**Background**

An online toy brand needs a remote-control humanoid robot for children from six years. One arm fires soft darts and the other ends in a gripping claw. It travels by parcel. Robots that arrive broken, or break when a child forces a limb, come back as returns.

**Goals**

- Step with swinging legs, glide and turn on the spot on hard floors, at 0.15 m/s or more.
- Raise each arm under power from hanging to level. The claw must hold 30 g there without the robot tipping.
- Grip objects 30 to 50 mm across.
- Take a full pack of five darts, keep them in while the arm hangs, and fire them singly. A dart flies at least 1.5 m from a level arm, with no more than 0.1 J.
- Speak and show lights.
- Play for 15 minutes and charge within 4 hours.

**Constraints**

- 60,000 a year.
- Standing with arms down and claw shut: at most 400 mm high and 350 mm wide. At most 1.2 kg.
- Supply is one 3.7 V lithium cell. The brand's charging lead ends in a micro-USB B plug, and its handset works at 2.4 GHz.
- The brand's dart weighs 2 g. Its stem is 5 mm thick and ends in a 5 mm knob, 3 mm long, behind a 3.2 mm neck.
- No action may ask more than 15 N of a child's hand. A push of 5 N at a hand or 15 N at a foot must break nothing.
- A broken arm or leg can be exchanged with a screwdriver.
- EN 71-1 and EN 62115.
- The maker is a toy factory with a toolroom, plastic moulding and blow moulding, die casting, stamping, painting, printing, sewing, welding and assembly lines. Suppliers provide turned parts, springs, rubber, electronics, motors and packaging.

The designer's answer:

**Legs that swing, wheels that carry**

A real biped must stand on one foot. At the 1.2 kg limit, about 1 kg then hangs 50 mm beside that foot, and the hip must hold 1 × 9.81 × 0.05 = 0.49 N m. A small toy gear motor gives about 0.07 N m continuously. So both feet stay on the floor and the legs are passive.

Each boot holds a 48:1 gear motor with a shaft on both sides and two 32 mm wheels with TPE tyres. At 740 degrees a second they run at π × 32 × 740/360 = 207 mm/s. Steady drive glides, alternate pulses step, and opposed drive turns. An acetal roller 48 mm ahead of the hip axis carries the toe. The heel roller hangs 0.5 mm clear of the floor, so the wheels always bear.

**Keeping the trunk upright**

The thigh is 58 mm between pivots, with a parallel link of the same length behind it, so the boot stays level. Left alone, both legs could fold the same way and drop the trunk. An acetal rocker in the pelvis therefore makes one leg go back as the other goes forward. A 4 mm steel pin in each thigh, 13 mm ahead of the hip, works the rocker's fork. Slots in the pelvis stop the pins at 12 degrees each way.

The weight above the hips, about 610 g, pushes the legs further out: 0.61 × 9.81 × 0.058 × sin 12° = 0.07 N m. Two springs of 9.1 N/mm stand 13 mm from the rocker's pivot and change by 1.35 mm. They return 2 × 9.1 × 1.35 × 13 = 0.32 N m at the rocker, or about 0.16 N m at the hips. They are fitted 1.7 mm short of free length, so neither comes loose.

**Arms that a child can force**

The claw arm's load of 30 g sits 174 mm from the shoulder and asks 0.05 N m. With the arm's own weight I estimate 0.15 N m. A 220:1 gear motor stalls at 0.26 N m, and I rate it at a quarter of that. Driving the arm directly, it would fall short. A spur stage of 29:10 at 90 % efficiency gives 0.065 × 2.9 × 0.9 = 0.17 N m.

A rigid drive would pass a child's push into the gear teeth. Instead, the large gear is loose on the shoulder shaft and drives it through eight sprung teeth with 45-degree flanks. The spring presses with about 66 N at a mean radius of 6.15 mm. Even without friction the teeth hold 0.41 N m, above the 0.33 N m to which resistors limit the motor. With friction they should click over near 0.8 N m, which is 4.6 N at the claw. The stop lug is on the shaft, beyond the clutch, so an arm can't be wound round.

Elbows and neck are set by hand. Each is a flanged spigot in a bore, braked by an O-ring and stopped by a lug. The smoked face shield turns on the ear pods in the same manner.

**Five barrels, cocked by the darts**

One barrel with a magazine would have to feed soft-tipped darts. Five barrels in a drum need no feed, and pushing a dart home cocks that barrel's own spring. The force rises from 2.7 to 8.5 N over 14 mm, which stores (2.7 + 8.5)/2 × 14 = 78 mJ.

A springy acetal catch drops into the dart's neck, so the dart stays in with the muzzle down. The motor only turns the drum past a fixed cam, which bends one catch after another outward by 2.9 mm. Over 22 mm of free length, 1.45 mm thick at the root, the strain is 3 × 1.45 × 2.9/(2 × 22²) = 1.3 %, without the notch effect of its sharp root, which still needs a fillet. The hook moves about 1.5 mm and needs 0.8 to clear the knob.

Four stages of 3.6:1 make 168:1, so a motor at 8,000 rpm gives four shots a second. A leaf switch counts the barrels.

**A claw without a motor**

A sixth motor would add weight at the arm's end and use current just to hold. A spring closes three fingers, and the forearm's front panel opens them: pressed in 7 mm, its sloping slot pushes an acetal slider down 4.8 mm. On the smallest object the spring's 4.7 N gives 4.7/3 × 10/36.5 = 0.43 N a pad. With friction of 0.5, three pads carry 0.64 N against the load's 0.29 N.

**Shells for 60,000 a year**

At this volume every plastic piece is injection moulded. Shells are ABS, nominally 1.8 mm thick. Trunk, head and arms part into front and back halves. Thighs and boots part into inner and outer halves, so that their sideways bores are moulded whole. Bearings, screw bosses and motor seats are moulded in, and most openings are formed by core and cavity without slides.

Windows and face shield are polycarbonate. The rocker, rollers, claw slider and most gears are acetal. The shoulder shaft, strikers, pinions and gear case are PA6. The hip shaft is 5 mm zinc-plated steel.

**Cell, boards and leads**

The 600 mAh cell lies behind a door in the back with two captive screws in brass inserts. A power board, mostly below it, carries switch, fuse, charger and micro-USB socket. The main board, in front of the shoulder motors, carries radio, voice and motor drivers. Resistors limit every motor's current.

Foot leads pass through hips and knees. The launcher's five leads run in the right-hand hose; the left-hand hose matches it and is empty.

**Building it and opening it again**

Legs, arms, gearbox, hand and head are finished on the bench. The legs slide onto the open pelvis, where the shafts are in sight. The arms and shoulder motors lie in the chest's back, then come motor cover, pinions and main board. Lower body and head follow, the leads are plugged in, and chest and pelvis close.

One screw frees the blue thigh plate and uncovers the hip screw and the thigh's two upper screws. An arm's hose is held between the waist halves, so chest and pelvis are opened and the lower body is taken off before the arm lifts out.

**Check against the brief**

- Speed: met by calculation for gliding, 0.21 m/s against 0.15. Boots that run in turn average only 0.10, a miss, so the controller must overlap their pulses. Stepping and turning: to be tested.
- Arms to level, with 30 g or five darts: to be tested. The drive is rated at 0.17 against an estimated 0.15 N m, and the hoses' stiffness adds to that. If an arm sinks unpowered, its motor must stay on.
- Tipping: to be tested. Both arms level and the load move the centre of gravity forward by an estimated 27 mm, against 48 mm to the toe rollers.
- Grip: met for size, 27 to 55 mm. The hold on 30 g rests on friction and is to be tested.
- Five darts, held and fired singly: met by layout; the catches' life is to be tested.
- Dart energy: met, since only 78 mJ of the allowed 100 is stored, or 86 with a spring 10 % too stiff. Flight: to be tested; at an estimated 8 m/s a dart falls from 257 mm in 0.23 s and covers 1.8 m.
- Speech and lights: met, with voice chip, loudspeaker, eye and launcher lamps.
- Play: 0.6 Ah/1.8 A = 20 minutes, an estimate to be tested. Charging: 0.6/0.26 = 2.3 hours, which leaves 1.7 for the taper, still to be timed.
- Size: met, 352 of 400 mm high with the shield raised and about 315 of 350 mm wide with the hoses.
- Mass: met, 950 g estimated against 1.2 kg.
- Cell and lead: met, 3.7 V and micro-USB B. The dart's stem fits the bore, 5 in 5.3 mm, but must be at least 28.5 mm long. That length and the 2.4 GHz handset's protocol must be asked of the brand.
- Hand forces: to be tested. Loading a dart takes 8.5 N for the spring, and pushing the catch aside adds to it. The claw panel takes an estimated 12 N.
- Forced limbs: between the stops the clutch slips at 0.8/2.9 = 0.28 N m on the gear motor, which stalls at 0.26, so its gears are to be tested. So are the stops: 15 N at a foot puts 15 × 58/13 = 67 N on a thigh pin.
- Parcel: not shown. The packaging must still be designed and drop-tested.
- Exchange of limbs: not yet met for a leg, to be tested for an arm. Chest and pelvis must be opened for it, and the hip shaft must be held while its screw is loosened. A screwdriver alone can't do that, so before release the shaft must be secured against turning. The face shield can't be exchanged, because its pods are cemented.
- EN 71-1 and EN 62115: to be tested.

Still open: arm moves are timed, so a motor stalls briefly at each stop, and its heating must be measured. If a forced clutch rests between two notches, a raised arm can sink, so the flats on its teeth and between its notches must go. Nothing is sealed against dust or hair. The hair of a child lying on the floor could wind onto a foot axle, so before release each sole needs a guard round the tyres and the controller a cut-off for a stalled foot motor, both tested with hair. The model doesn't yet have these changes: its hip shaft can still turn, its clutch has those flats, and it lacks both the tyre guards and the cut-off.

design.py (build123d, millimetres) builds the pieces and their assembly, and ends with product, the parts list, where each made piece names the folder of its shop programs. Its other words: bodies: what moves as one, the first standing still; joins: how the copies of a body hold; joints: a tree, each at 0 in the pose drawn; stops: copies that meet at the end of a range; loops: pins that close a linkage; couples: gears, screws, belts and cables; followers: pushed along until they touch; rolls: how it runs on the floor; springs: their two ends; cables: drawn only; order: each copy with the way it comes from, and how far; show: about six seconds of the product at work; along: threaded on before the wire is fixed; limbs: a latch, tab or flap that bends as part of its piece; yearly: how many are made in a year; spec: the ratings, loads, sizes and flows of such a product; drives: what moves each axis; tools: tool points with their payload. Part 1 of 5:

FILE: design.py
"""Guardbot: a remote-control humanoid toy with a dart arm and a claw arm. x runs to the robot's left, y to its back, z up."""

import math
from bisect import bisect
from collections import namedtuple
from functools import cache
from itertools import accumulate

from build123d import *


# ---------------------------------------------------------------- axes
HIP_X, HIP_Z, HIP_SWING = 47, 165, 12
THIGH_LENGTH = 58
KNEE_Z = HIP_Z - THIGH_LENGTH
LINK_Y, LINK_DROP = 12, 7  # the leg link's pivots, behind and under hip and knee
LINK_REACH, LINK_BEARING = math.hypot(LINK_Y, LINK_DROP), -math.degrees(math.atan2(LINK_DROP, LINK_Y))
BOOT_X = 51  # the boot's seam is one plane
LEFT, RIGHT = 1, -1
SHOULDER_Z, SHOULDER_POSE, SHOULDER_LIFT = 266, {LEFT: 16, RIGHT: 12}, 90
ELBOW_X, ELBOW_DROP, ELBOW_SPLAY, ELBOW_SWING = 102.5, 35.5, 8.5, 45
CLAW_TWIST, LAUNCHER_TWIST = -11, -7
NECK_Z, NECK_SWING = 276, 30
FINGERS, FINGER_R, FINGER_Z, FINGER_SWING = 3, 23, -103.5, 25
BARRELS = 5

# ---------------------------------------------------------------- moulding
WALL, TRIM_WALL, RIB = 1.8, 1.4, 1.3
DRAFT, SKIN_DRAFT, END_DRAFT, SHUT_OFF = 0.6, 1.5, 0.8, 3.5  # the last leans an opening's edge, where steel shuts on steel
FIT, RUN, SNUG, CEMENT = 0.1, 0.15, 0.06, 0.06  # play on each side of a seat, a bearing, a bore on a steel pin and a cemented face
LEAD_IN = 0.6
ARCH_STEPS, LOFT_ROWS = 12, 22
DEEP, FAR = 48, 400  # beyond every wall; beyond every piece

SCREW_D, SCREW_L, PILOT_D, CLEAR_D = 2.6, 10, 2.15, 2.8
SMALL_D, SMALL_L, SMALL_PILOT, SMALL_CLEAR = 2, 6, 1.65, 2.2
BOSS_D, BOSS_WALL, WELL_D, SCREW_SEAT, PILOT_DEPTH = 5.4, 1.1, 5.4, 3, 11
SPIGOT_D, SPIGOT_H, SMALL_BOSS = 4.6, 1, 4.2
WELL_TUBE = WELL_D + 2 * BOSS_WALL
WASHER_D, WASHER_HOLE, WASHER_T = 9, 3.2, 0.8  # ISO 7093 M3
KNURL_RIDGES, KNURL_RISE, KNURL_L = 12, 0.1, 2  # on the pins of gears, thighs and fingers
HOSE_D, WIRE_D, SUPPLY_D = 4, 0.9, 1.1  # the leads are AWG 26 and AWG 24
TIE = 1, 2.5, (5, 4.7, 3.6)  # cable tie: strap's thickness and width, head

# The swivel of neck and elbows, below the top of the floor that it turns in
SWIVEL_R, SWIVEL_BORE, SWIVEL_FLOOR, SWIVEL_FLANGE_R, SWIVEL_END = 10, 7.4, 3.3, 13, 5.6
RING_BORE, RING_CORD = 18, 1.5
LUG_HALF, LUG_R = 3.5, 17

# TT gear motor, in its own axes: the shaft along z, the motor toward -x
TT_W, TT_T, TT_NOSE, TT_TAIL, TT_END = 22.5, 18.8, 11.3, 26.3, 53
TT_SHAFT, TT_FLAT, TT_OUT = 5.4, 3.7, 9
TT_HOLE, TT_HOLE_X, TT_HOLE_Y, TT_LUG_X, TT_PEG, TT_PEG_X = 3, 20.5, 8.75, 14.3, 4, 11
TT_TABS = [(5 - TT_END, 0, s * 8.2) for s in (1, -1)]
MOTOR_D, MOTOR_FLATS, MOTOR_L, MOTOR_BOSS, MOTOR_SHAFT, MOTOR_SHAFT_L = 20.1, 15.1, 25, 6.1, 2, 9  # size 130

# ---------------------------------------------------------------- head, from the neck's floor
HELMET = ((2, 8.5, 25, 12, 2.6), (7, 15.5, 28, 17, 2.2), (13, 22, 29.5, 22, 2.1), (22, 25, 30, 26, 2.1), (34, 26, 30, 28, 2.2),
          (44, 25.2, 28.5, 27, 2.3), (52, 22.2, 24, 23, 2.3), (58, 15, 16, 15.5, 2.2), (60.5, 4, 4, 4, 2))
# The face shield, as it hangs before the face, from the ears' axis. Rows: height, depth to the front at the corner, half way in and at the ridge
SHIELD = ((-26, 25.6, 32.2, 37.2), (-10, 26.4, 33.4, 38.4), (6, 24.8, 31.4, 35.8), (21, 20.4, 25.8, 28.8))
SHIELD_X, SHIELD_BEND, SHIELD_CORNER, SHIELD_LIFT = 28.1, 12, 22.6, 105
SHIELD_BROW, SHIELD_JAW = ((-22, 16.2), (-44, 17.8)), ((-44, -29.5), (-26, -13.4))  # in side view
# Each of its eyes turns on an ear pod, whose lug ends the travel
SHIELD_EYE_R, SHIELD_HUB_D, SHIELD_HUB_X, SHIELD_RING_BORE, SHIELD_RING_SEAT = 10.3, 13.4, 30.8, 8.5, 11
EAR_LUG_R, EAR_LUG_T, EAR_LUG_SWING, RING_LEAD, RING_SLOPE = 7.9, 1.7, 8, 1, 18
VISOR_WINDOW = ((11.3, 21.6, 4), (19.6, 29.8, 6), (22, 34.3, 4), (22, 42.2, 0.8), (19.8, 42.6, 0.8), (12, 38, 2), (9, 37.4, 2), (3.4, 33.5, 2))
VISOR_Z, VISOR_EDGE, WINDOW_LAND = (19, 44.6), 5, 14.6
CREST, CREST_RISE = ((3.2, 34.6), (6.2, 40), (7.2, 54), (4, 65)), 1.4
EAR_STUD_D, EAR_STUD_X, EAR_STUD_R = 2.6, 26, 11.2
CHIN_PLATE, CHIN_RECESS, CHIN_HOLE, CHIN_Z = ((7, 4.6), (5.6, 20)), (3.6, 6.2, 13.8), 2.8, 9
CHEEK = ((9.5, 7.5), (18.5, 15.5), (21, 25), (11.5, 17.5))
EAR_Z, EAR_X, EAR_D, EAR_T, EAR_FLUTES = 34, 26.5, 21, 6, 14
EAR_RIM, EAR_STEM, EAR_STEM_L, EAR_FLAT = SHIELD_X + 0.3 - EAR_X, 7, 2.6, 3.1
EAR_CAP_D, EAR_CAP_T, EAR_CAP_PEG, EAR_CAP_PEG_L = 15.5, 3.2, 3.9, 2.8
HEAD_SCREWS = ((-15, 49.5), (15, 49.5), (-11, 13), (11, 13))
EYES, EYE_SEAT = ((-9, 31), (9, 31)), 18
SPEAKER_D, SPEAKER_Z, SPEAKER_SEAT, SPEAKER_SLOTS = 28, 33, 20, ((-8, 7), (-4, 10), (0, 11), (4, 10), (8, 7))
SPEAKER_H, SPEAKER_RIM, SPEAKER_RIM_H, SPEAKER_TRAY, SPEAKER_FLOOR, SPEAKER_CUP = 5, 2, 0.6, 2.6, 22, 13.5
SPEAKER_PADS = [(s * SPEAKER_CUP / 10, -(SPEAKER_FLOOR + SPEAKER_CUP) / 4, -SPEAKER_TRAY - 1.1) for s in (1, -1)]
LED_D, LED_FLANGE, LED_LEGS = 3, 3.8, (-1.27, 1.27)

# ---------------------------------------------------------------- trunk, from the floor
TRUNK = ((179, 27.3, 22, 20, 2.5), (188, 30.5, 24, 22, 2.5), (199, 33.9, 25.7, 23.7, 2.5), (208.5, 37, 27.5, 25, 2.5), (216, 44.3, 30, 26.5, 2.5),
         (223.5, 50.4, 32.3, 28, 2.5), (232.5, 53.6, 34.5, 29, 2.5), (245, 54.3, 36, 29.5, 2.6), (258, 52, 35.3, 30, 2.6), (270, 45.5, 32.5, 30.3, 2.6),
         (280.5, 37.4, 30.3, 30.3, 2.6), (287, 33.6, 29.8, 30, 2.6), (293, 29.8, 29, 29.4, 2.6))
WAIST_SUNK = 2
SHOULDER_BARREL = ((28, 10, 9, 9, 2.2), (38.5, 20.5, 17, 17, 2.2), (47, 27, 22, 22, 2.2), (53, 29, 23.3, 23.3, 2.2), (56, 29.3, 23.5, 23.5, 2.2))  # rows along x
CHEST_X = SHOULDER_BARREL[-1][0]
COLLAR = ((NECK_Z, 25.5, 26.5, 26.5, 2.6), (300, 27.3, 27.2, 27.2, 2.6))
COLLAR_TOP, COLLAR_SLOPE = 293.5, 30
HEM_FRONT = ((5.6, 200.4, 3), (12.4, 206.6, 5), (13.6, 212.4, 3), (25.4, 217.7, 30), (42.6, 229, 20), (52, 235.5, 2), (60, 236))
HEM_BACK = ((14, 208, 30), (31, 211, 10), (44, 229, 12), (52, 235.5, 2), (60, 236))
WAIST_FOOT = 181
WAIST_TOP_FRONT = ((18, 220.5, 3), (29, 228, 2), (29.6, 237.5, 2), (44, 237.5, 4), (60, 243))
WAIST_TOP_BACK = ((29, 215, 1.5), (29.6, 237.5, 2), (44, 237.5, 4), (60, 243))
CHEST_SCREWS = ((-35.5, 231), (35.5, 231), (-44, 283), (44, 283))
BARREL_BLEND = 1.5
CHEST_STUDS = (((28.5, 262), 3.2), ((32.9, 265.2), 3.6), ((37.3, 268.6), 4.2))
YOKE = ((7, 221.6, 1), (9, 230.8, 2), (15.2, 237.5, 8), (17, 245.2, 14), (14.6, 252.6, 8), (12.4, 255, 2), (12.6, 258.5, 1.5), (44, 286.4), (44, 296), (26, 296),
        (20.4, 284, 10), (12.5, 274.6, 16), (0, 271, 26))
YOKE_T, YOKE_EDGE, YOKE_PEGS, PEG_D = 1.3, 5, ((0, 227), (-17, 268), (17, 268)), 2.6
LENS_Z, LENS_D, LENS_SEAT, LENS_TOP, LENS_FLANGE = 245.2, 20, 32.4, 40.5, 24
GROMMET_AT, GROMMET_TILT, GROMMET_D, GROMMET_RISE = (37.6, 212.2), 42, 9.5, 3.8
# The back
PACK, PACK_Y, PLINTH, PLINTH_Y, PACK_BLEND = (33.5, 225, 274), 38, (29.6, 213.6, 232), 29.2, 1
BAY, BAY_FLOOR, CELL_PAD = (24.4, 229.8, 267.3), 28.6, (30, 20, 4)
DOOR, DOOR_T = (31.4, 228.2, 270.2), 1.6
DOOR_Z = (DOOR[1] + DOOR[2]) / 2
DOOR_SCREWS, DOOR_SCREW_D, DOOR_SCREW_L, DOOR_THREAD = ((-27.9, DOOR_Z), (27.9, DOOR_Z)), 2.5, 10, 3.5
CLIP_BORE, CLIP_D, CLIP_T, CLIP_ROOM, INSERT_D, INSERT_L = 1.9, 4.5, 0.5, 4.6, 3.5, 4  # DIN 6799 1.9; heat-set insert M2.5
INSERT_Y = PACK_Y - DOOR_T - CLIP_ROOM
CELL_T, CELL_W, CELL_L, CELL_AT = 5, 30, 41.5, (-2.9, 252)  # size 503040
# The power board is screwed behind the plinth, and carries all that the user plugs or switches
POWER_PLAN, POWER_Y, POWER_Z = ((26, 216.4, 2), (26, 245, 2), (8.6, 245, 1), (8.6, 230.3, 1)), PLINTH_Y - WALL - 5, 230
POWER_HOLES, POWER_LEADS_Z, LEAD_HOLE = ((-22.4, 220), (22.4, 220), (-22.4, 241.6), (22.4, 241.6)), 227.5, 0.9
CELL_PLUG, CELL_PINS, CHARGE_LAMP, CHARGE_LAMP_RISE = (16.4, 233.8), 5, (-3.6, 219.8), 2
SWITCH_AT, SWITCH_L, SWITCH_W, SWITCH_H, SWITCH_TRAVEL, SWITCH_PINS = (-12, 219.8), 11.6, 4, 5, 2.5, (-2.5, 0, 2.5)
SOCKET_AT, SOCKET_L, SOCKET_W, SOCKET_H, SOCKET_PINS = (13, 219.8), 7.5, 2.6, 6.4, (-3.4, -1.3, 1.3, 3.4)  # micro-USB B; the outer pins are its shell's legs
# Shoulder drive, along x
ARM_MODULE, ARM_PINION, ARM_GEAR, ARM_SHIFT = 1, 10, 29, 0.4
ARM_MOTOR_X, ARM_MOTOR_Z = 8, SHOULDER_Z - ARM_MODULE * (ARM_PINION + ARM_GEAR) / 2
GEAR_X, GEAR_FACE, GEAR_HUB, CLUTCH_X, CLUTCH_WALL, CLUTCH_FLANGE = 30.2, 4.8, 16, 45.5, 2.5, 3
GEAR_ROOM = 0.9  # free round the gear's tips and beyond its face
CLUTCH_TEETH, CLUTCH_TOOTH_H, CLUTCH_FLANK = 8, 0.9, 45
SHAFT_LUG_HALF, SHAFT_LUG_R, STOP_T = 3, 12.5, 2.6
STEM_X, STEM_D, JOURNAL_D, SQUARE, SQUARE_END = 32, 6.4, 10, 7, 63.8
HUB_RIB_X, THRUST_RIB_X, BEARING_RIB = 37.4, 48.7, 1.6
CRADLE_X, CRADLE_Z = (ARM_MOTOR_X - FIT, ARM_MOTOR_X + TT_T + 0.5), (222, 257)
COVER_Y, COVER_SCREWS = TT_W / 2 + FIT, ((0, 236), (0, 250))
BOARD_Y, BOARD_T, BOARD_W, BOARD_H, BOARD_Z, BOARD_HOLES = 16.2, 1.6, 56, 45, 244.5, ((-24, -18), (24, -18), (-24, 9), (24, 9))
BOARD_R = 2
Series = namedtuple("Series", "pitch ends deep high plugged hole")
# The board's sockets: place, pins. Only the motors' plugs are alike.
PLUGS = {"launcher": ((-17, 18), 5), "head": ((1, 18), 4),
         **{name: ((u, -18.5), pins) for name, u, pins in (("right foot", -18, 2), ("right arm", -11, 2), ("supply", 0, 6), ("left arm", 11, 2), ("left foot", 18, 2))}}
PH, XH = Series(2, 1.9, 4.5, 6, 8, 0.75), Series(2.5, 2.4, 5.75, 7, 9.8, 0.95)  # JST
HEADER_SHIFT, HEADER_WALL, HEADER_FLOOR = -0.55, 0.5, 1.2

# ---------------------------------------------------------------- pelvis
PELVIS = ((146, 11, 9, 9, 2.4), (148, 22, 16, 15, 2.8), (152, 31, 21, 19.5, 3), (158, 34.6, 24, 23, 3.2), (170, 35, 25.8, 24, 3.2), (199.5, 35, 26.2, 24.2, 3))
HIP_FACE, HIP_STEP = 30, 183.4
PELVIS_SCREWS = ((-17, 187.5), (17, 187.5), (0, 151.7))
BUCKLE = ((0, 180.2, 7), (9.6, 185, 9), (9.8, 198))
GROIN = ((11.5, 149.5), (24, 154), (28, 160), (28, 181), (21.6, 181), (20.4, 175))
BELT = ((158, 35.6, 25.2, 24.2, 3.2), (170, 37.4, 27.2, 25.4, 3.2), (184, 39.3, 27.6, 25.6, 3.1), (194, 36.3, 27.6, 25.6, 3))
BELT_Z, BELT_SHIELD = (184, 192.2), ((0, 161, 1), (18, 177, 2), (18.8, 184, 0.6))
HIP_SHAFT_D, HIP_SEAT, LINK_SHAFT_D, LINK_SHAFT_L = 5, 11, 3, 113
LINK_SEAT_D = LINK_SHAFT_D + 0.04
SHAFT_CHAMFER, HIP_SHAFT_L = 0.3, 2 * (HIP_X + HIP_SEAT + RUN)
HIP_SCREW_D, HIP_SCREW_L, HIP_TAP_DRILL, HIP_TAP_DEPTH, HIP_DRILL_DEPTH = 3, 6, 2.5, 6.5, 9  # M3 in each end of the hip shaft
HIP_WIRES, HIP_WIRE_HOLE, THIGH_WIRE_SLOT = 7.6, 3.6, 5  # the slot passes a two-pin plug
ROCKER_Y, ROCKER_ARM, ROCKER_T, ROCKER_PIN, ROCKER_PIVOT, ROCKER_TIP = 13, 26, 4, 4, 7, 3
ROCKER_PRONG, ROCKER_DEEP, ROCKER_PIN_L, ROCKER_PIN_SUNK, PIN_SEAT_STOCK = 4.5, 9, 22, 1, 0.6
CENTRING_X, CENTRING_Z, CENTRING_L, SPRING_PEG = 13, HIP_Z + 2.5, 10, 2.6

# ---------------------------------------------------------------- leg
# Rows: height, front, back, depth to the inner and to the outer side, fullness. The thigh hangs from the hip.
THIGH = ((-52, -21.5, 21.5, 27.3, 25, 2.8), (-49, -23, 23, 28.3, 26, 2.8), (-40, -23, 23, 28, 24.3, 2.8), (-26, -22.5, 22.5, 27.5, 20.5, 2.8), (-10, -22, 22, 26, 16.5, 2.8),
         (3, -20.5, 20.5, 23.5, 13.6, 2.8), (11, -16.5, 16.5, 20, 12, 2.7), (15.5, -10, 10, 13.5, 9, 2.4), (17.2, -4, 4, 5, 4, 2.2))
THIGH_FACE, THIGH_LEDGE = HIP_X - HIP_FACE - 0.6, (-18.8, -27)
THIGH_PLATE = ((-41, -5, 5, 0, 24.5, 4), (-34, -12, 12, 0, 28.4, 4.5), (-25, -15.5, 15.5, 0, 26.6, 5), (-10, -15.5, 15.5, 0, 22.8, 5), (7, -12.5, 12.5, 0, 18.4, 4.5), (11, -9, 9, 0, 13.5, 4))
THIGH_SCREWS, KNEE = ((0, -15), (0, -30)), (0, -THIGH_LENGTH)
PLATE_SCREW, PLATE_SEAT, PLATE_WELL = (0, -22.5), 20.6, 4.2
KNUCKLE_HALF, KNUCKLE_R, KNEE_R, TRUNNION_D, TRUNNION_L = 14, 17.5, 9.5, 15, 5
LINK_T, LINK_BAR, LINK_EYE, LINK_SLEEVE, LINK_PIN_L = 6, 3.6, 7.6, 6.2, 40
SHIN = ((21, -30, 34, 29, 33, 2.6), (40, -31, 34, 30, 35, 2.6), (56, -29, 33, 30, 35.2, 2.6), (64, -27.5, 31, 29.7, 33, 2.6), (73, -26, 28, 29.4, 27.3, 2.6),
        (82, -25, 25, 29, 22, 2.7), (95, -25.3, 24.5, 28.8, 22.2, 2.7), (104, -23.2, 23.2, 27.6, 21, 2.7))
FOOT = ((1.8, -54, 48.5, 35.5, 36.5, 3), (5, -54.3, 49.7, 37.4, 38.4, 3), (13, -52.5, 49.7, 37.2, 38.2, 3), (20, -49, 49, 35.6, 36.4, 3), (34, -40.5, 42, 30.6, 31.4, 3),
        (37, -38.8, 39, 26.8, 27.6, 3), (41.5, -36.4, 33, 22.6, 23.4, 3), (45, -34.2, 26, 17, 17.8, 3), (46.6, -32.2, 20, 11, 11.8, 3), (47.4, -28, 14, 5, 5.6, 3))
FOOT_WALL, SOLE_Z = 2, FOOT[0][0]
# The toe cap stands before the instep: a dome between two square shoulders, cut off all round by an upright rim
TOE_RIM = ((SOLE_Z, -66.5, 8, 37.8, 38.6, 2.5), (5, -67.8, 9.5, 41, 41.8, 2.5), (10, -68, 10, 41.3, 42.2, 2.5), (24, -68, 10, 41.3, 42.2, 2.5), (42, -68, 10, 41.3, 42.2, 2.5))
TOE_Y, TOE_R, TOE_HALF, TOE_EDGE = -32, 40, 44, -40
TOE_SHOULDER = ((-66, -6), (-49, 21.5, 13), (-33, 21.5, 8), (-4, 10), (-4, -6))  # in side view
INSTEP_TAB, SHIN_CUFF = (12, 47, 56.5), (95.5, 0.7)  # the cuff's lower edge and rise
TOE_FLUTES, TOE_FLUTE_W, TOE_FLUTE_DEPTH = ((7.5, 23, 33.5), (20.5, 21.5, 30)), 4.6, 0.8  # each from the seam, with its lower and upper end
ANKLE_Z, ANKLE_R, ANKLE_FACES, ANKLE_GROOVE, KNEE_FACES = 36.5, 14.5, (35.4, 40.6), (40.6, 41.9), (33, 24)
BOOT_SCREWS = ((-60.5, 9.5), (40, 22), (0, ANKLE_Z), (6, 84))
WHEEL_Y, WHEEL_D, TYRE_T, WHEEL_IN, WHEEL_W, WHEEL_FLANGE = 13, 32, 2.5, 12, 8, 1.4
WHEEL_WEB = WHEEL_IN + WHEEL_W - TT_T / 2 - TT_OUT
ROLLER_D, ROLLER_W, ROLLER_PIN = 13, 6, 3
ROLLERS = (-48, ROLLER_D / 2), (39, ROLLER_D / 2 + 0.5)  # the heel's is off the floor, so that the wheels always bear

# ---------------------------------------------------------------- arm, from the shoulder's axis
# Rows: height, inner and outer edge, depth to the front and to the back, fullness
ARMOUR = ((-37.5, 62, 68, 3, 3, 2.2), (-35, 57, 72.5, 10, 10, 2.3), (-26, 51, 79, 19, 19, 2.5), (-4, 46, 90.7, 28, 28, 2.6), (8, 46, 97, 26.8, 26.8, 2.6),
          (20, 47, 100.2, 23.6, 23.6, 2.6), (29, 53, 97, 19, 19, 2.6), (34.8, 59.5, 90.5, 12.5, 12.5, 2.6), (37.8, 68, 82, 4.5, 4.5, 2.4))
ARMOUR_X, ARMOUR_BEAD = CHEST_X + 0.6, (60.6, -27, 29)
ARMOUR_SCREWS = ((79.5, -6.5), (70, 22), (65.5, -24))
# The shoulder cap. Rows along x: lower end, top, the height at which it is widest, and half its depth there
CAP = ((65.6, 5, 35, 13, 22.5), (66.8, 1.5, 38.4, 11.5, 26), (68.7, -2, 40.6, 9, 28.3), (72, -3.5, 42, 6.5, 29.7), (77, -3.5, 42.3, 5.5, 30), (83, 0, 41.2, 8, 28.6),
       (87.6, 5.5, 39.6, 13, 26.2), (91, 11.5, 37.7, 18.5, 23.2), (93.3, 17.5, 35.8, 23, 19.6), (94.5, 21.5, 34, 25.5, 16), (94.9, 24, 32, 27, 11), (95, 26, 29.5, 27.5, 5))
CAP_PEG_X, CAP_POCKET = (72, 80), (69, 87.5, -24, 24, 6)
# The upper arm stands on the elbow
UPPER_ARM = ((0.2, -14.5, 14, 14, 14, 2.1), (8, -15.3, 12.8, 14.2, 14.2, 2.1), (16, -17, 10.5, 14.5, 14.5, 2.1), (25, -20, 6.2, 14.5, 14.5, 2.1), (33, -19, 1.4, 12, 12, 2.1), (37, -15, -2.5, 7, 7, 2.1))
SLEEVE_AT, SLEEVE_TILT, SLEEVE_R, SLEEVE_IN, SLEEVE_OUT = (87, -11), 32, 17.5, 14.5, 3.4
UPPER_ARM_SCREWS = ((-1.5, 11),)

# ---------------------------------------------------------------- launcher, from the elbow
LAUNCHER = ((-71, 27.6, 26.4, 26.4, 2.3), (-67, 30, 28, 28, 2.4), (-53, 31.4, 29, 29, 2.4), (-31.5, 30.6, 28.6, 28.6, 2.4), (-15.5, 28, 26.6, 26.6, 2.4),
            (-6.5, 24.8, 23.8, 23.8, 2.3), (-2.3, 21, 20.6, 20.6, 2.2), (0, 16, 16, 16, 2.1))
CUFF = ((-91.3, 24, 24, 24, 2.1), (-89.8, 25.4, 25.4, 25.4, 2.1), (-80, 25.7, 25.6, 25.6, 2.1), (-66, 25.7, 25.6, 25.6, 2.1))
CUFF_END = CUFF[0][0]
ELBOW_RING_R, LAUNCHER_RING = 15.8, (18, 2.4)  # inside; outside and height
LAUNCHER_BOSS_Z, CLAW_BOSS_Z, SIDE_BOSS_R, SIDE_BOSS_X = -43, -48, 9.5, 35.6
SPINE, SPINE_PAD, SPINE_STUDS = ((5.4, -86.5), (6.5, -72), (6.5, -52), (7.6, -44), (7.6, -15)), (6.4, -27.5, -16.5), ((-12.2, -41), (12.2, -41))
SPINE_CREST = ((-27.6, -13), (-30, -31, 80), (-30.2, -66, 40), (-25.8, -88))  # in side view
LAUNCHER_GROOVE, LAUNCHER_TAB = (-9.6, -8.4), (3, -10.5, -2.5)
WINDOW = ((2.8, -77.2, 1), (5.2, -71.5, 2), (5.2, -55.6, 1))
WINDOW_LAMP, WINDOW_SEAT = (0, -66), 20.5
LAUNCHER_SCREWS = ((-19, -16), (19, -16), (-20, -67.5), (20, -67.5))
MUZZLE_R, MUZZLE_END, MUZZLE_LIP, MUZZLE_FLANGE_R = 21.7, -105, 1.6, 23
DRUM_R, DRUM_FACE, DRUM_FLANGE_R, DRUM_WALL, GATE_FLAT = 18, -107, 19.5, 1.1, 0.8
BARREL_R, BARREL_D, BARREL_END, BARREL_SLIT = 9.2, 8.6, -116, 2.7
BARREL_BEARINGS = [k * 360 / BARRELS - 90 for k in range(BARRELS)]
# A dart of 2 g has a stem with a knob at its tail. Pushed home, it cocks the barrel's striker, and a catch drops into the neck under the knob
DART_D, DART_NECK, DART_KNOB = 5, 3.2, 3
STRIKER_SEAT, STRIKER_D, STRIKER_T, STRIKER_NOSE, STRIKER_STROKE, STRIKER_SPARE = -90, 6, 1.3, 2.8, 14, 0.5
BREECH_Z, BREECH_T, BREECH_PEG, STRIKER_PEG_D = -66.2, 1.4, 3, 3.8
CATCH_R, CATCH_T, CATCH_W, CATCH_TIP_W, CATCH_TIP, HOOK_Z, HOOK_W = 14.35, 1.45, 8, 4.6, -81, -90.5, 2
RELEASE_Z, RELEASE_R = -83, 14.05
RELEASE_CAM = ((111, 0.5), (103, 1.85), (95, 2.85), (87, 3.45), (81, 3.45), (69, 0.5))  # bearing, thickness
# Gearbox
DRUM_MODULE, DRUM_PINION, DRUM_GEAR, DRUM_SHIFT, DRUM_STAGES = 0.5, 10, 36, 0.4, 4
DRUM_CENTRES = DRUM_MODULE * (DRUM_PINION + DRUM_GEAR) / 2
LID_Z, CASE_Z, CASE_WALL, CASE_PLAN = -44, -63, 1.6, (23.2, -15.5, 22.5, 9)
FIRST_GEAR_Z, GEAR_PITCH, DRUM_FACE_W, LAST_FACE_W, GEAR_PIN, GEAR_PIN_L = -47.2, 3.2, 2.5, 4.2, 2, 20
DRUM_JOURNAL, DRUM_STEM = 7, 14
MOTOR_BEARING = -60  # the motor's direction from the drum's axis
CASE_SCREWS = ((-16.5, 0), (14.5, 15))
# The cycle switch, from the root of its leaf. A barrel lifts the nose by 2.5; the contacts close at 1 and yield up to 4
TRIP_ROOT, TRIP_BODY, TRIP_PEG_D, TRIP_PITCH = (10, -14.6, -74.5), (5, -0.9, 3.3, 7), 1.6, 4
TRIP_LEAF, TRIP_NOSE, TRIP_NOSE_R, TRIP_SWING = (0.2, 3), (11.5, -1.5), 2, 12
TRIP_TABS = [(-TRIP_BODY[0] / 2, y, TRIP_BODY[3] / 2 + 2.5) for y in (0, 2.4)]

# ---------------------------------------------------------------- claw, from the elbow
CLAW_ARM = ((-80.5, 28, 24.6, 24.6, 2.9), (-76, 30.2, 26.3, 26.3, 3), (-62, 31.9, 27.2, 27.2, 3), (-36.5, 30.2, 27, 27, 3), (-19, 27.5, 25.3, 25.3, 2.9), (-15.8, 26, 24, 24, 2.8))
CLAW_DOME = ((-22, 22.9, 22.5, 22.5, 2.3), (-12, 22.7, 22.3, 22.3, 2.3), (-5, 21.7, 21.5, 21.5, 2.2), (-0.5, 19.9, 19.8, 19.8, 2.1), (2.6, 17.2, 17.2, 17.2, 2.05))
CLAW_CUFF = ((-95.5, 23.4, 22.8, 22.8, 2.4), (-91, 26, 24, 24, 2.6), (-76, 26.6, 24.2, 24.2, 2.7))
CLAW_SCREWS = ((-18, -15), (18, -15), (-19.6, -85), (19.6, -85))
CUFF_PANEL, ELBOW_TAB = ((11.5, -90), (8.4, -83.6)), (2.6, -17, -8.6)
BUTTON, BUTTON_BORDER, BUTTON_BOSS_Z = ((24, -71, 5), (22.2, -26.5, 5)), ((26.8, -74.4, 7), (24.8, -23, 7)), -45
BUTTON_SKIRT, BUTTON_STOP, BUTTON_TRAVEL, BUTTON_POSTS, BUTTON_POST = 16, 21.5, 7, ((-14, -47), (14, -47)), 3.8
SLIDER_TOP, SLIDER_W, SLIDER_T, SPOOL_R, SPOOL_T = -58, 12, 3, 13.7, 3
SLIDER_GUIDE, BACKING_X, CAM_T, CAM_Z = -75.4, 3.6, 1.6, (-67.6, -51)
HEEL, HEEL_D = (-10, 6), 4
HUB_R, HUB_END, HUB_FLANGE_R, BOWL_R = 19.8, -114, 21.3, 23.3
ROOT_HALF, ROOT_R, FORK_R, FORK_HALF, FORK_EDGE, FINGER_PIN, FINGER_PIN_L = 3.5, 3.8, 5.5, 7.8, 4, 2, 14
FORK_GAP, FORK_ROOT = ROOT_HALF + 0.2, 11.5
# Outlines, outward and up from the finger's pivot, each with its half width
FINGER_BARS = ((((8.4, -2.6), (14.6, -18.8), (14.6, -21.6), (13.9, -25.5), (3.8, -25.5), (-2.2, -7.6)), 6.4),
               (((13.5, -21), (9, -52.4), (-1, -51), (4.6, -21.4)), 5.4),
               (((8, -48), (6.7, -56.2), (-0.6, -55.1), (0.6, -47)), 4.2),
               (((6.4, -53.5), (5.5, -59), (-0.3, -58), (0.5, -52.6)), 3.3))
FINGER_SCREWS, FINGER_BOSSES, FINGER_SEAT, FINGER_WALL = ((9.1, -22), (4.6, -47)), (8, 6.6), 2, 1.3
PAD_T, PAD_Z, PAD_TEETH, PAD_BULGE = 5, (-56, -17), 14, 10


# ---------------------------------------------------------------- forms
# A side maps u and v in a parting face, and the height w above it, to a link's x, y, z.
def FRONT(u, v, w):
    return Vector(u, -w, v)


def BACK(u, v, w):
    return Vector(u, w, v)


def INNER(u, v, w):
    return Vector(-w, u, v)


def OUTER(u, v, w):
    return Vector(w, u, v)


def UP(u, v, w):
    return Vector(u, v, w)


BOTH = FRONT, BACK
STANDING, HANGING = (Align.CENTER, Align.CENTER, Align.MIN), (Align.CENTER, Align.CENTER, Align.MAX)


def tan(degrees):
    return math.tan(math.radians(degrees))


def polar(radius, degrees, centre=(0, 0)):
    return centre[0] + radius * math.cos(math.radians(degrees)), centre[1] + radius * math.sin(math.radians(degrees))


def even_rows(rows):
    """Rows of a symmetric body, given as (v, half width, front, back, fullness)."""
    return tuple((v, -half, half, *rest) for v, half, *rest in rows)


@cache
def spread(rows, count):
    """Rows at even steps, on curves that pass through the given ones and never overshoot them."""
    steps = [math.hypot(b[0] - a[0], max(abs(q - p) for p, q in zip(a[1:5], b[1:5]))) for a, b in zip(rows, rows[1:])]
    rates = [[(q - p) / h for p, q in zip(a, b)] for a, b, h in zip(rows, rows[1:], steps)]
    slopes = [rates[0], *([2 * p * q / (p + q) if p * q > 0 else 0 for p, q in zip(a, b)] for a, b in zip(rates, rates[1:])), rates[-1]]
    out = []
    for i in range(count):
        s, k = i * sum(steps) / (count - 1), 0
        while k < len(steps) - 1 and s > steps[k]:
            s, k = s - steps[k], k + 1
        t, h = s / steps[k], steps[k]
        out.append(tuple((1 + 2 * t) * (1 - t) ** 2 * a + t * (1 - t) ** 2 * h * p + t * t * (3 - 2 * t) * b + t * t * (t - 1) * h * q
                         for a, b, p, q in zip(rows[k], rows[k + 1], slopes[k], slopes[k + 1])))
    return out


def row_at(rows, v, sunk=0):
    """The section at v of the face that lies `sunk` under the skin, or above it if negative."""
    fine = spread(rows, 600)
    k = min(max(bisect(fine, (v,)), 1), len(fine) - 1)
    share = min(max((v - fine[k - 1][0]) / (fine[k][0] - fine[k - 1][0]), 0), 1)
    here = (v, *(p + (q - p) * share for p, q in zip(fine[k - 1][1:], fine[k][1:])))
    near = [r for r in fine if abs(r[0] - v) <= abs(sunk) + 1e-9] + [here] * (rows[0][0] <= v <= rows[-1][0])
    pick = min if sunk > 0 else max
    ball = lambda r: math.copysign(math.sqrt(max(sunk ** 2 - (r[0] - v) ** 2, 0)), sunk)
    return (v, *(way * pick(way * r[i] - ball(r) for r in near) for i, way in ((1, -1), (2, 1), (3, 1), (4, 1))), here[5])


def height(side, rows, u, v, sunk=0):
    """How far the skin stands above the parting face at u, v."""
    _, u0, u1, front, back, n = row_at(rows, v, sunk)
    return (front if side in (FRONT, INNER) else back) * max(1 - abs((2 * u - u0 - u1) / (u1 - u0)) ** n, 0) ** (1 / n)


def arch(place, u0, u1, high, n, lean, foot):
    """Half a superellipse of fullness n, from w = -foot up to high, whose flanks lean in for draft."""
    middle, half, rise = (u0 + u1) / 2, (u1 - u0) / 2, high + foot
    lean = min(lean * rise, 0.5 * half)
    fine = []
    for k in range(201):
        c, s = math.cos(k * math.pi / 200), math.sin(k * math.pi / 200) * (0 < k < 200)
        fine.append((middle + (half - lean * s ** (2 / n)) * math.copysign(abs(c) ** (2 / n), c), rise * s ** (2 / n) - foot))
    run = [0, *accumulate(math.hypot((b[0] - a[0]) / half, (b[1] - a[1]) / rise) for a, b in zip(fine, fine[1:]))]
    points = [place(*fine[0])]
    for k in range(1, ARCH_STEPS):
        i = bisect(run, s := run[-1] * k / ARCH_STEPS) - 1
        points.append(place(*(p + (q - p) * (s - run[i]) / (run[i + 1] - run[i]) for p, q in zip(fine[i], fine[i + 1]))))
    points.append(place(*fine[-1]))
    ways = [(place(-lean, way * rise) - place(0, 0)) * (run[-1] / ARCH_STEPS) for way in (1, -1)]
    return Edge.make_spline(points, ways, parameters=list(range(ARCH_STEPS + 1)), scale=False)


def sections(rows, sunk, open_ends):
    """The rows to loft through; a room runs out past an open end."""
    first, last = rows[0][0], rows[-1][0]
    low, high = (first if open_ends[0] else first + sunk), (last if open_ends[1] else last - sunk)
    out = [row_at(rows, low + (r[0] - first) * (high - low) / (last - first), sunk) for r in spread(rows, LOFT_ROWS)]
    for k, way, is_open in ((0, -1, open_ends[0]), (-1, 1, open_ends[1])):
        out[k] = (out[k][0] + way * sunk * is_open, *out[k][1:])
    return spread(tuple(out), LOFT_ROWS) if sunk else out


@cache
def body(side, rows, sunk=0, open_ends=(False, False), foot=0.5):
    """One half of a smooth body through rows (v, u0, u1, front, back, fullness), drafted all round and reaching a little past the parting face; or BOTH halves as one."""
    rows, wires = sections(rows, sunk, open_ends), []
    for k, (v, u0, u1, front, back, n) in enumerate(rows):
        a, b = rows[max(k - 1, 0)], rows[min(k + 1, len(rows) - 1)]
        lean = tan(SKIN_DRAFT) * min(math.hypot(1, max(abs(b[1] - a[1]), abs(b[2] - a[2])) / (b[0] - a[0])), 3)
        if side is BOTH:
            wires.append(Wire([arch(lambda u, w: half(u, v, w), u0, u1, high, n, lean, 0) for half, high in zip(BOTH, (front, back))]))
            continue
        tilt = tan(END_DRAFT) * (1 - 2 * k / (len(rows) - 1))
        curve = arch(lambda u, w: side(u, v + tilt * w, w), u0, u1, front if side in (FRONT, INNER) else back, n, lean, foot + 0.2 * max(sunk, 0))
        wires.append(Wire([curve, Edge.make_line(curve @ 1, curve @ 0)]))
    return Solid.make_loft(wires)


def outline(side, corners, w, grow=0):
    """A closed outline at height w through corners (u, v) or (u, v, radius), grown all round."""
    points = [Vector(*c[:2]) for c in corners]
    hand = math.copysign(1, sum(a.cross(b).Z for a, b in zip(points, points[1:] + points[:1])))
    bends = []
    for k, p in enumerate(points):
        come, go = (p - points[k - 1]).normalized(), (points[(k + 1) % len(points)] - p).normalized()
        normals = Vector(come.Y + go.Y, -come.X - go.X) * hand
        p = p + normals * (grow / (1 + come.dot(go)))
        if len(corners[k]) == 2:
            bends.append([p])
            continue
        radius = max(corners[k][2] + grow * math.copysign(1, come.cross(go).Z * hand), 0.1)
        turn = math.acos(come.dot(go)) / 2
        bends.append([p - come * radius * math.tan(turn), p + (go - come).normalized() * radius * (1 / math.cos(turn) - 1), p + go * radius * math.tan(turn)])
    bends = [[side(p.X, p.Y, w) for p in bend] for bend in bends]
    edges = []
    for bend, following in zip(bends, bends[1:] + bends[:1]):
        edges += [Edge.make_three_point_arc(*bend)] if len(bend) == 3 else []
        edges.append(Edge.make_line(bend[-1], following[0]))
    return Wire(edges)


def prism(side, corners, w0, w1, draft=DRAFT, grow=0):
    """The outline drawn from w0 to w1. It narrows on the way by the draft, or widens if that is negative."""
    return Solid.make_loft([outline(side, corners, w0, grow), outline(side, corners, w1, grow - abs(w1 - w0) * tan(draft))], ruled=True)


def oblong(u0, u1, v0, v1, radius=0):
    return [(u, v, radius) if radius else (u, v) for u, v in ((u0, v0), (u1, v0), (u1, v1), (u0, v1))]


def mirrored(corners):
    """A symmetric outline from its half on the side of positive u."""
    return [*corners, *((-u, *rest) for u, *rest in reversed(corners) if u)]


def post(side, at, diameter, w0, w1, draft=DRAFT):
    """A round post or hole, of that diameter at w0, that narrows toward w1 by the draft."""
    plane, length = Plane(side(*at, w0), z_dir=side(0, 0, w1 - w0), x_dir=side(*polar(1, 37), 0)), abs(w1 - w0)
    if draft:
        return Solid.make_cone(diameter / 2, diameter / 2 - length * tan(draft), length, plane)
    return Solid.make_cylinder(diameter / 2, length, plane)


def turned(profile, axis=Axis.Z, seam=(3, 4, 5)):
    """A profile of (radius, distance along the axis) or (radius, distance, fillet), turned about the axis. A cone ends in a small flat."""
    flat = lambda tip, next_to: [(1, tip[1])] if tip[0] == 0 and tip[1] != next_to[1] else []
    profile = [profile[0], *flat(*profile[:2]), *profile[1:-1], *flat(*profile[:-3:-1]), profile[-1]]
    outward = axis.direction.cross(Vector(seam)).cross(axis.direction).normalized()
    place = lambda r, along, _: axis.position + outward * r + axis.direction * along
    return Solid.revolve(Face(outline(place, profile, 0)), 360, axis)


def below(side, w=0):
    """All that lies under the height w."""
    return prism(side, oblong(-FAR, FAR, -FAR, FAR), w, w - FAR, 0)


def rib(side, u0, u1, v0, v1, w=0):
    """A rib whose free edge lies at w, and which thickens toward the wall."""
    return prism(side, oblong(u0, u1, v0, v1), w, DEEP, -DRAFT)


def relief(side, rows, corners, rise, draft=6):
    """A panel that follows the skin and stands `rise` above it; if that is negative, the cutter for a recess."""
    heights = [height(side, rows, *c[:2]) for c in corners]
    w0, w1 = max(min(heights) - 4, 0.6), max(*heights, height(side, rows, *(sum(c[k] for c in corners) / len(corners) for k in (0, 1)))) + 5
    lean = math.copysign(draft, rise)
    blank = prism(side, corners, w0, w1, lean, (sum(heights) / len(heights) - w0) * tan(lean))
    return blank & body(side, rows, -rise) if rise > 0 else blank - body(side, rows, -rise)


def stud(side, rows, at, diameter, rise):
    """A round boss on the skin, with a rounded edge."""
    top = height(side, rows, *at) + rise
    foot = min(height(side, rows, *polar(diameter / 2, a, at)) for a in range(0, 360, 45)) - 0.6
    edge = min(0.8 * rise, diameter / 4)
    return turned([(0, foot), (diameter / 2 + (top - foot) * tan(5), foot), (diameter / 2, top, edge), (0, top)], Axis(side(*at, 0), side(0, 0, 1)))


# Screws draw a well in one half onto a boss in the other; the boss's spigot locates the halves.
def bosses(side, places):
    return [post(side, at, BOSS_D, -2, DEEP, -DRAFT) for at in places]


def spigots(side, places):
    return [post(side, at, SPIGOT_D, 0.5, -SPIGOT_H) for at in places]


def pilots(side, places, depth=PILOT_DEPTH):
    return [post(side, at, PILOT_D, -SPIGOT_H - 0.1, depth) for at in places]


def well_tubes(side, places, draft=DRAFT):
    return [post(side, at, WELL_TUBE, -2, DEEP, -draft) for at in places]


def wells(side, places, draft=DRAFT):
    return [post(side, at, WELL_D, SCREW_SEAT, DEEP + 5, -draft) for at in places]


def screw_ways(side, places):
    profile = [(0, -1), (SPIGOT_D / 2 + FIT, -1), (SPIGOT_D / 2 + FIT, SPIGOT_H), (CLEAR_D / 2, SPIGOT_H), (CLEAR_D / 2, SCREW_SEAT + 1), (0, SCREW_SEAT + 1)]
    return [turned(profile, Axis(side(*at, 0), side(0, 0, 1))) for at in places]


# ---------------------------------------------------------------- swivel of neck and elbows
def swivel_spigot(top):
    groove, ring = RING_BORE / 2, -SWIVEL_FLOOR / 2
    return turned([(0, top), (SWIVEL_R, top), (SWIVEL_R, ring + 1.1), (groove, ring + 1), (groove, ring - 1), (SWIVEL_R, ring - 1.1), (SWIVEL_R, -SWIVEL_FLOOR - 0.15),
                   (SWIVEL_FLANGE_R, -SWIVEL_FLOOR - 0.3), (SWIVEL_FLANGE_R, -SWIVEL_END + 0.3), (0, -SWIVEL_END - 0.4)])


def swivel_way(top, grow=0):
    return turned([(0, top + grow), (SWIVEL_BORE + grow, top + grow), (SWIVEL_BORE + grow, -SWIVEL_END - 3), (0, -SWIVEL_END - 3)])


def swivel_lug():
    return prism(BACK, oblong(-LUG_HALF, LUG_HALF, -SWIVEL_END + 0.45, -SWIVEL_FLOOR - 0.45), LUG_R, SWIVEL_R - 0.7, -DRAFT)


def swivel_bore(floor=0):
    return turned([(0, floor + 4), (SWIVEL_R + 0.2, floor + 4), (SWIVEL_R + 0.2, floor - SWIVEL_FLOOR - 1), (0, floor - SWIVEL_FLOOR - 1)])


def elbow_floor(side):
    return rib(side, -DEEP, DEEP, 0.25 - SWIVEL_FLOOR, 40, -2)


def swivel_stops(swing, floor=0):
    """The two ribs under the floor that the lug meets."""
    turn = math.radians(swing)
    x, y = LUG_HALF * math.cos(turn) + LUG_R * math.sin(turn) + 0.05, LUG_R * math.cos(turn) - LUG_HALF * math.sin(turn)
    return [rib(BACK, s * x, s * (x + STOP_T), floor - SWIVEL_END - 0.6, floor - 1, y - 3.5) for s in (1, -1)]


def lamp_socket(at, seat):
    return post(FRONT, at, LED_D + 2.4, seat, DEEP, -DRAFT)


def lamp_bore(at, seat):
    return post(FRONT, at, LED_D + 0.16, seat - 1, seat + 6.6)


# ---------------------------------------------------------------- head
def helmet(side, sunk=0):
    return body(side, even_rows(HELMET), sunk)


def visor_window(grow=0):
    return prism(FRONT, mirrored(VISOR_WINDOW), 3, DEEP, -DRAFT, grow)


def window_lands():
    """They blunt the window's outer edges, where the skin runs along the pull."""
    (x, low, _), (_, high, _) = VISOR_WINDOW[2:4]
    land = [(x - 1.5, low - 2), (x + 5, low - 2), (x + 5, high + 0.4), (x - 1.5, high + 0.4)]
    return [prism(FRONT, [(s * u, v) for u, v in land], WINDOW_LAND, DEEP, -DRAFT) for s in (1, -1)]


def helmet_notches():
    """Seats of the ear pods, half in each shell. A flat at the top clocks each pod"""
    flat = prism(UP, around((0, 0), 4 * DEEP, DEEP), EAR_Z + EAR_FLAT + CEMENT, EAR_Z + DEEP, 0)
    return [seat - flat for seat in along_x(EAR_STEM + 2 * CEMENT, EAR_X - 5, DEEP, EAR_Z)]


def helmet_skin(side):
    collar = turned([(0, 0.1), (SWIVEL_FLANGE_R, 0.3), (SWIVEL_FLANGE_R, 2.2), (SWIVEL_R, 6), (0, 6)])
    ears = [post(OUTER, (0, EAR_Z), 12, s * (EAR_X - 2), s * EAR_X, 20) for s in (1, -1)]
    head = [(0, EAR_STUD_X - 2), (EAR_STUD_D / 2, EAR_STUD_X - 2), (EAR_STUD_D / 2, EAR_STUD_X, 0.7), (0, EAR_STUD_X)]
    studs = [turned(head, Axis((0, 0, EAR_Z + up * EAR_STUD_R), (s, 0, 0))) for s in (1, -1) for up in (1, -1)]
    return [helmet(side), collar, swivel_spigot(1), *ears, *studs]


def crest(side):
    """It runs from the brow over the top, and ends above the loudspeaker."""
    corners = CREST if side is FRONT else ((CREST[1][0], SPEAKER_Z + SPEAKER_D / 2), *CREST[2:])
    return prism(side, mirrored(corners), -0.3, DEEP, SKIN_DRAFT, 0.7) & helmet(side, -CREST_RISE)


def make_helmet_front():
    rows = even_rows(HELMET)
    with BuildPart() as room:
        add(helmet(FRONT, WALL))
        add(bosses(FRONT, HEAD_SCREWS), mode=Mode.SUBTRACT)
    with BuildPart() as half:
        add(helmet_skin(FRONT))
        add([crest(FRONT), relief(FRONT, rows, mirrored(CHIN_PLATE), 1)])
        add([relief(FRONT, rows, [(s * u, v) for u, v in CHEEK], 0.6) for s in (1, -1)])
        add(below(FRONT), mode=Mode.SUBTRACT)
        add(room.part, mode=Mode.SUBTRACT)
        add(swivel_way(7), mode=Mode.SUBTRACT)
        add(prism(FRONT, oblong(-CHIN_RECESS[0], *CHIN_RECESS), 20, DEEP, -DRAFT) - helmet(FRONT, -0.35), mode=Mode.SUBTRACT)
        add([visor_window(), post(FRONT, (0, CHIN_Z), CHIN_HOLE, 20, DEEP, -DRAFT), *helmet_notches()], mode=Mode.SUBTRACT)
        add(window_lands(), mode=Mode.SUBTRACT)
        add(spigots(FRONT, HEAD_SCREWS))
        add(pilots(FRONT, HEAD_SCREWS), mode=Mode.SUBTRACT)
    return half.part


def make_helmet_back():
    at = (0, SPEAKER_Z)
    seat = turned([(SPEAKER_D / 2 + FIT + 0.1, SPEAKER_SEAT - 2), (SPEAKER_D / 2 + FIT, SPEAKER_SEAT), (SPEAKER_D / 2 - 1.1, SPEAKER_SEAT), (SPEAKER_D / 2 - 1.5, 36),
                   (SPEAKER_D / 2 + 1.7, 36), (SPEAKER_D / 2 + 1.25, SPEAKER_SEAT - 2)], Axis(BACK(*at, 0), (0, 1, 0)))
    with BuildPart() as room:
        add(helmet(BACK, WALL))
        add([seat, *well_tubes(BACK, HEAD_SCREWS, END_DRAFT)], mode=Mode.SUBTRACT)
    with BuildPart() as half:
        add([*helmet_skin(BACK), swivel_lug()])
        add(crest(BACK))
        add(below(BACK), mode=Mode.SUBTRACT)
        add(room.part, mode=Mode.SUBTRACT)
        add(swivel_way(7), mode=Mode.SUBTRACT)
        add([prism(BACK, oblong(u - 0.9, u + 0.9, SPEAKER_Z - reach, SPEAKER_Z + reach, 0.8), SPEAKER_SEAT, DEEP, -DRAFT) for u, reach in SPEAKER_SLOTS], mode=Mode.SUBTRACT)
        add([*wells(BACK, HEAD_SCREWS, END_DRAFT), *helmet_notches()], mode=Mode.SUBTRACT)
        add(screw_ways(BACK, HEAD_SCREWS), mode=Mode.SUBTRACT)
    return half.part


def visor_outline():
    return prism(FRONT, oblong(-DEEP, DEEP, *VISOR_Z), VISOR_EDGE, DEEP)


def make_visor():
    with BuildPart() as room:
        add(helmet(FRONT, WALL + TRIM_WALL))
        add([lamp_socket(at, EYE_SEAT) for at in EYES], mode=Mode.SUBTRACT)
    with BuildPart() as visor:
        add(helmet(FRONT, WALL + CEMENT))
        add(visor_outline(), mode=Mode.INTERSECT)
        add(room.part, mode=Mode.SUBTRACT)
        add([lamp_bore(at, EYE_SEAT) for at in EYES], mode=Mode.SUBTRACT)
    return visor.part

def shield(sunk=0):
    """Two flat arms, and two facets that meet in a ridge."""
    lean, wires = SHIELD_BEND * tan(DRAFT), []
    for z, corner, middle, ridge in SHIELD:
        half = [(SHIELD_X + lean, SHIELD_BEND + 2 * sunk), (SHIELD_X - lean, -SHIELD_BEND, 6), (SHIELD_CORNER, -corner, 4), (SHIELD_CORNER / 2, -middle, 40), (0, -ridge, 4)]
        wires.append(outline(UP, mirrored(half), z, -sunk))
    return Solid.make_loft(wires)


def shield_outline(grow=0):
    """In side view: from the eye, the edges spread to the brow and to the point before the chin."""
    radius, (brow, jaw) = SHIELD_EYE_R + grow, ([(y, z + math.copysign(grow, z)) for y, z in edge] for edge in (SHIELD_BROW, SHIELD_JAW))
    with BuildSketch(Plane.YZ.offset(-DEEP)) as side_view:
        with BuildLine():
            eye = CenterArc((0, 0), radius, -80, 155)
            Polyline(eye @ 1, *brow, *jaw, eye @ 0)
        make_face()
    return Solid.extrude(side_view.sketch.face(), (2 * DEEP, 0, 0))


def shield_eyes(side):
    """The bore of an eye, and the slot in which the ear pod's lug runs"""
    play, inside = math.degrees(RUN / EAR_LUG_R), SHIELD_X - TRIM_WALL - 1
    slot = arc_slot(side, (0, 0), EAR_LUG_R, SHIELD_LIFT / 2 - 90, SHIELD_LIFT / 2 + EAR_LUG_SWING - play, EAR_LUG_T + 2 * RUN, inside, SHIELD_X + 1)
    return [post(side, (0, 0), SHIELD_RING_BORE + 2 * RUN, inside, SHIELD_X + 1, 0), slot]


def make_face_shield():
    """It tips down over the face. The hub of each eye holds an O-ring, which brakes it."""
    seat, hub = SHIELD_RING_SEAT / 2, SHIELD_HUB_D / 2
    profile = [(seat, SHIELD_X - 0.5), (hub, SHIELD_X - 0.5), (hub - 0.04, SHIELD_HUB_X), (seat + 0.02 + RING_LEAD * tan(RING_SLOPE), SHIELD_HUB_X), (seat + 0.02, SHIELD_HUB_X - RING_LEAD)]
    with BuildPart() as shell:
        add(shield())
        add(shield_outline(), mode=Mode.INTERSECT)
        add(shield(TRIM_WALL), mode=Mode.SUBTRACT)
        for side in (OUTER, INNER):
            add(turned(profile, Axis((0, 0, 0), side(0, 0, 1))))
            add(shield_eyes(side), mode=Mode.SUBTRACT)
    return shell.part


def make_ear_pod():
    """z = 0 lies on the helmet. Its journal carries the face shield, and x points down, to the lug."""
    radius, stem, journal, web = EAR_D / 2, EAR_STEM / 2, SHIELD_RING_BORE / 2, EAR_T - TRIM_WALL
    with BuildPart() as pod:
        with BuildSketch(Plane.XZ) as section:
            Polygon((EAR_CAP_PEG / 2 + CEMENT, EAR_T), (EAR_CAP_PEG / 2 + CEMENT + 0.08, -EAR_STEM_L), (stem - 0.3, -EAR_STEM_L), (stem, 0.3 - EAR_STEM_L), (stem, 0),
                    (journal - RING_LEAD * tan(RING_SLOPE), 0), (journal, RING_LEAD), (journal + 0.04, web), (radius - TRIM_WALL - 0.1, web),
                    (radius - TRIM_WALL, EAR_RIM), (radius, EAR_RIM), (radius - 0.15, EAR_T), align=None)
            fillet(section.vertices().group_by(Axis.Y)[-1].sort_by(Axis.X)[-1], 0.9)
        revolve(axis=Axis.Z)
        with PolarLocations(radius + 0.9, EAR_FLUTES, 10), Locations((0, 0, EAR_RIM + 0.5)):
            Cone(1.3, 1.4, EAR_T, align=STANDING, mode=Mode.SUBTRACT)
        with Locations((-EAR_FLAT, 0, 0)):
            Box(EAR_STEM, EAR_STEM, EAR_STEM_L, align=(Align.MAX, Align.CENTER, Align.MAX), mode=Mode.SUBTRACT)
        foot = arc_slot(UP, (0, 0), EAR_LUG_R, 0, EAR_LUG_SWING, EAR_LUG_T, 0.3, web).faces().sort_by(Axis.Z)[0]
        extrude(foot, web, dir=(0, 0, 1), taper=-DRAFT)  # the lug
    return pod.part


def make_ear_cap():
    with BuildPart() as cap:
        with BuildSketch(Plane.XZ) as section:
            Polygon((0, EAR_CAP_T), (0, EAR_CAP_T - 1.6), (0.5, EAR_CAP_T - 1.6), (0.56, -EAR_CAP_PEG_L), (EAR_CAP_PEG / 2 - 0.02, -EAR_CAP_PEG_L), (EAR_CAP_PEG / 2, 0), (EAR_CAP_D / 2, 0),
                    (EAR_CAP_D / 2 - 1.8, EAR_CAP_T), align=None)
            fillet(section.vertices().group_by(Axis.Y)[-1].sort_by(Axis.X)[-1], 1.5)
            Polygon((3.1, 0), (3.3, EAR_CAP_T - 1.6), (5.2, EAR_CAP_T - 1.6), (6.2, 0), align=None, mode=Mode.SUBTRACT)
        revolve(axis=Axis.Z)
    return cap.part


# ---------------------------------------------------------------- chest and waist
def trunk(side, sunk=0):
    return body(side, even_rows(TRUNK), sunk, (True, False))


def above_collar(sunk=0):
    """What the collar's sloping front leaves free."""
    top = COLLAR_TOP - sunk / math.cos(math.radians(COLLAR_SLOPE))
    return prism(OUTER, [(4, top + 4 * tan(COLLAR_SLOPE)), (-DEEP, top - DEEP * tan(COLLAR_SLOPE)), (-DEEP, 320), (4, 320)], -DEEP, DEEP, 0)


def collar_well(side, sunk=0):
    return body(side, even_rows(COLLAR), sunk, (True, True), 3)


def shoulder_barrels(side, sunk=0):
    barrel = body(side, even_rows(SHOULDER_BARREL), sunk, foot=0.8)
    if sunk == WALL:  # the inside corner at the end wall is rounded
        barrel = barrel.fillet(WALL / 2, barrel.faces().sort_by(Axis.Z)[-1].edges().sort_by(SortBy.LENGTH)[-1:])
    left = barrel.rotate(Axis.Y, 90).translate((0, 0, SHOULDER_Z))
    return [left, left.mirror(Plane.YZ)]


@cache
def chest(side, sunk=0):
    """On the outside, the shoulder barrels and the battery pack are blended into the trunk."""
    middle, barrels = trunk(side, sunk) - above_collar(sunk) if side is FRONT else trunk(side, sunk), shoulder_barrels(side, sunk)
    form = middle.fuse(*barrels)
    if not sunk:
        form = form.fillet(BARREL_BLEND, new_edges(middle, *barrels, combined=form).sort_by(SortBy.LENGTH)[-2:])
    if side is FRONT:
        return form
    boxes = [prism(BACK, oblong(-box[0], *box, radius), top - sunk, 12, -4, -sunk) for box, top, radius in ((PACK, PACK_Y, 5), (PLINTH, PLINTH_Y, 3))]
    packed = form.fuse(*boxes)
    return packed if sunk else packed.fillet(PACK_BLEND, new_edges(form, *boxes, combined=packed))


def under_hem(side, grow=0):
    hem = HEM_FRONT if side is FRONT else HEM_BACK
    return prism(side, mirrored([*hem, (hem[-1][0], 150)]), -3, DEEP, -DRAFT, grow)


def along_x(diameter, x0, x1, z, y=0):
    """A bore on each side of the robot."""
    return [post(OUTER, (y, z), diameter, s * x0, s * x1, 0) for s in (1, -1)]


def shoulder_ribs(side):
    """The bearings of the gear's hub and of the shaft. In front, the first reaches down and keeps the pinion on its motor"""
    lows = ARM_MOTOR_Z - 4 if side is FRONT else SHOULDER_Z - SHAFT_LUG_R, SHOULDER_Z - SHAFT_LUG_R
    return [rib(side, s * x, s * (x + BEARING_RIB), low, SHOULDER_Z + SHAFT_LUG_R, -2) for s in (1, -1) for x, low in zip((HUB_RIB_X, THRUST_RIB_X), lows)]


def shoulder_stops(side):
    """The shaft's lug meets the front one when the arm hangs, and the back one when it is level"""
    low, w = (SHOULDER_Z + SHAFT_LUG_R - STOP_T - 0.5, SHAFT_LUG_HALF) if side is FRONT else (SHOULDER_Z - SHAFT_LUG_HALF - STOP_T, GEAR_HUB / 2 + 0.6)
    return [rib(side, s * (CLUTCH_X - 0.8), s * (THRUST_RIB_X + 1), low, low + STOP_T, w) for s in (1, -1)]


def neck_floor(side):
    """The floor that the head turns in, and a wall on each side of it."""
    half, under = COLLAR[0][1] + BEARING_RIB, NECK_Z - SWIVEL_FLOOR + 0.25
    walls = [rib(side, s * half, s * (half + BEARING_RIB), under + 0.3, COLLAR[-1][0], -2) for s in (1, -1)]
    return [rib(side, -half - 0.8, half + 0.8, under, NECK_Z - 0.15, -2), *walls]


def shoulder_bores():
    return along_x(JOURNAL_D + 2 * FIT, THRUST_RIB_X - 2, CHEST_X + 15, SHOULDER_Z)


def hub_bores():
    return along_x(GEAR_HUB + 2 * FIT, HUB_RIB_X - 2, HUB_RIB_X + 3, SHOULDER_Z)


def gear_rooms():
    """Inside, the crease between trunk and shoulder barrel is cut back round each shoulder gear"""
    radius, end = ARM_MODULE * (ARM_GEAR / 2 + 1 - ARM_SHIFT) + GEAR_ROOM, GEAR_X + GEAR_FACE + GEAR_ROOM
    profile = [(0, GEAR_X), (radius, GEAR_X), (radius, end, WALL / 2), (radius - 2, end + 1), (0, end + 1)]
    return [turned(profile, Axis((0, 0, SHOULDER_Z), (s, 0, 0)), seam=(0, 0, -1)) for s in (1, -1)]
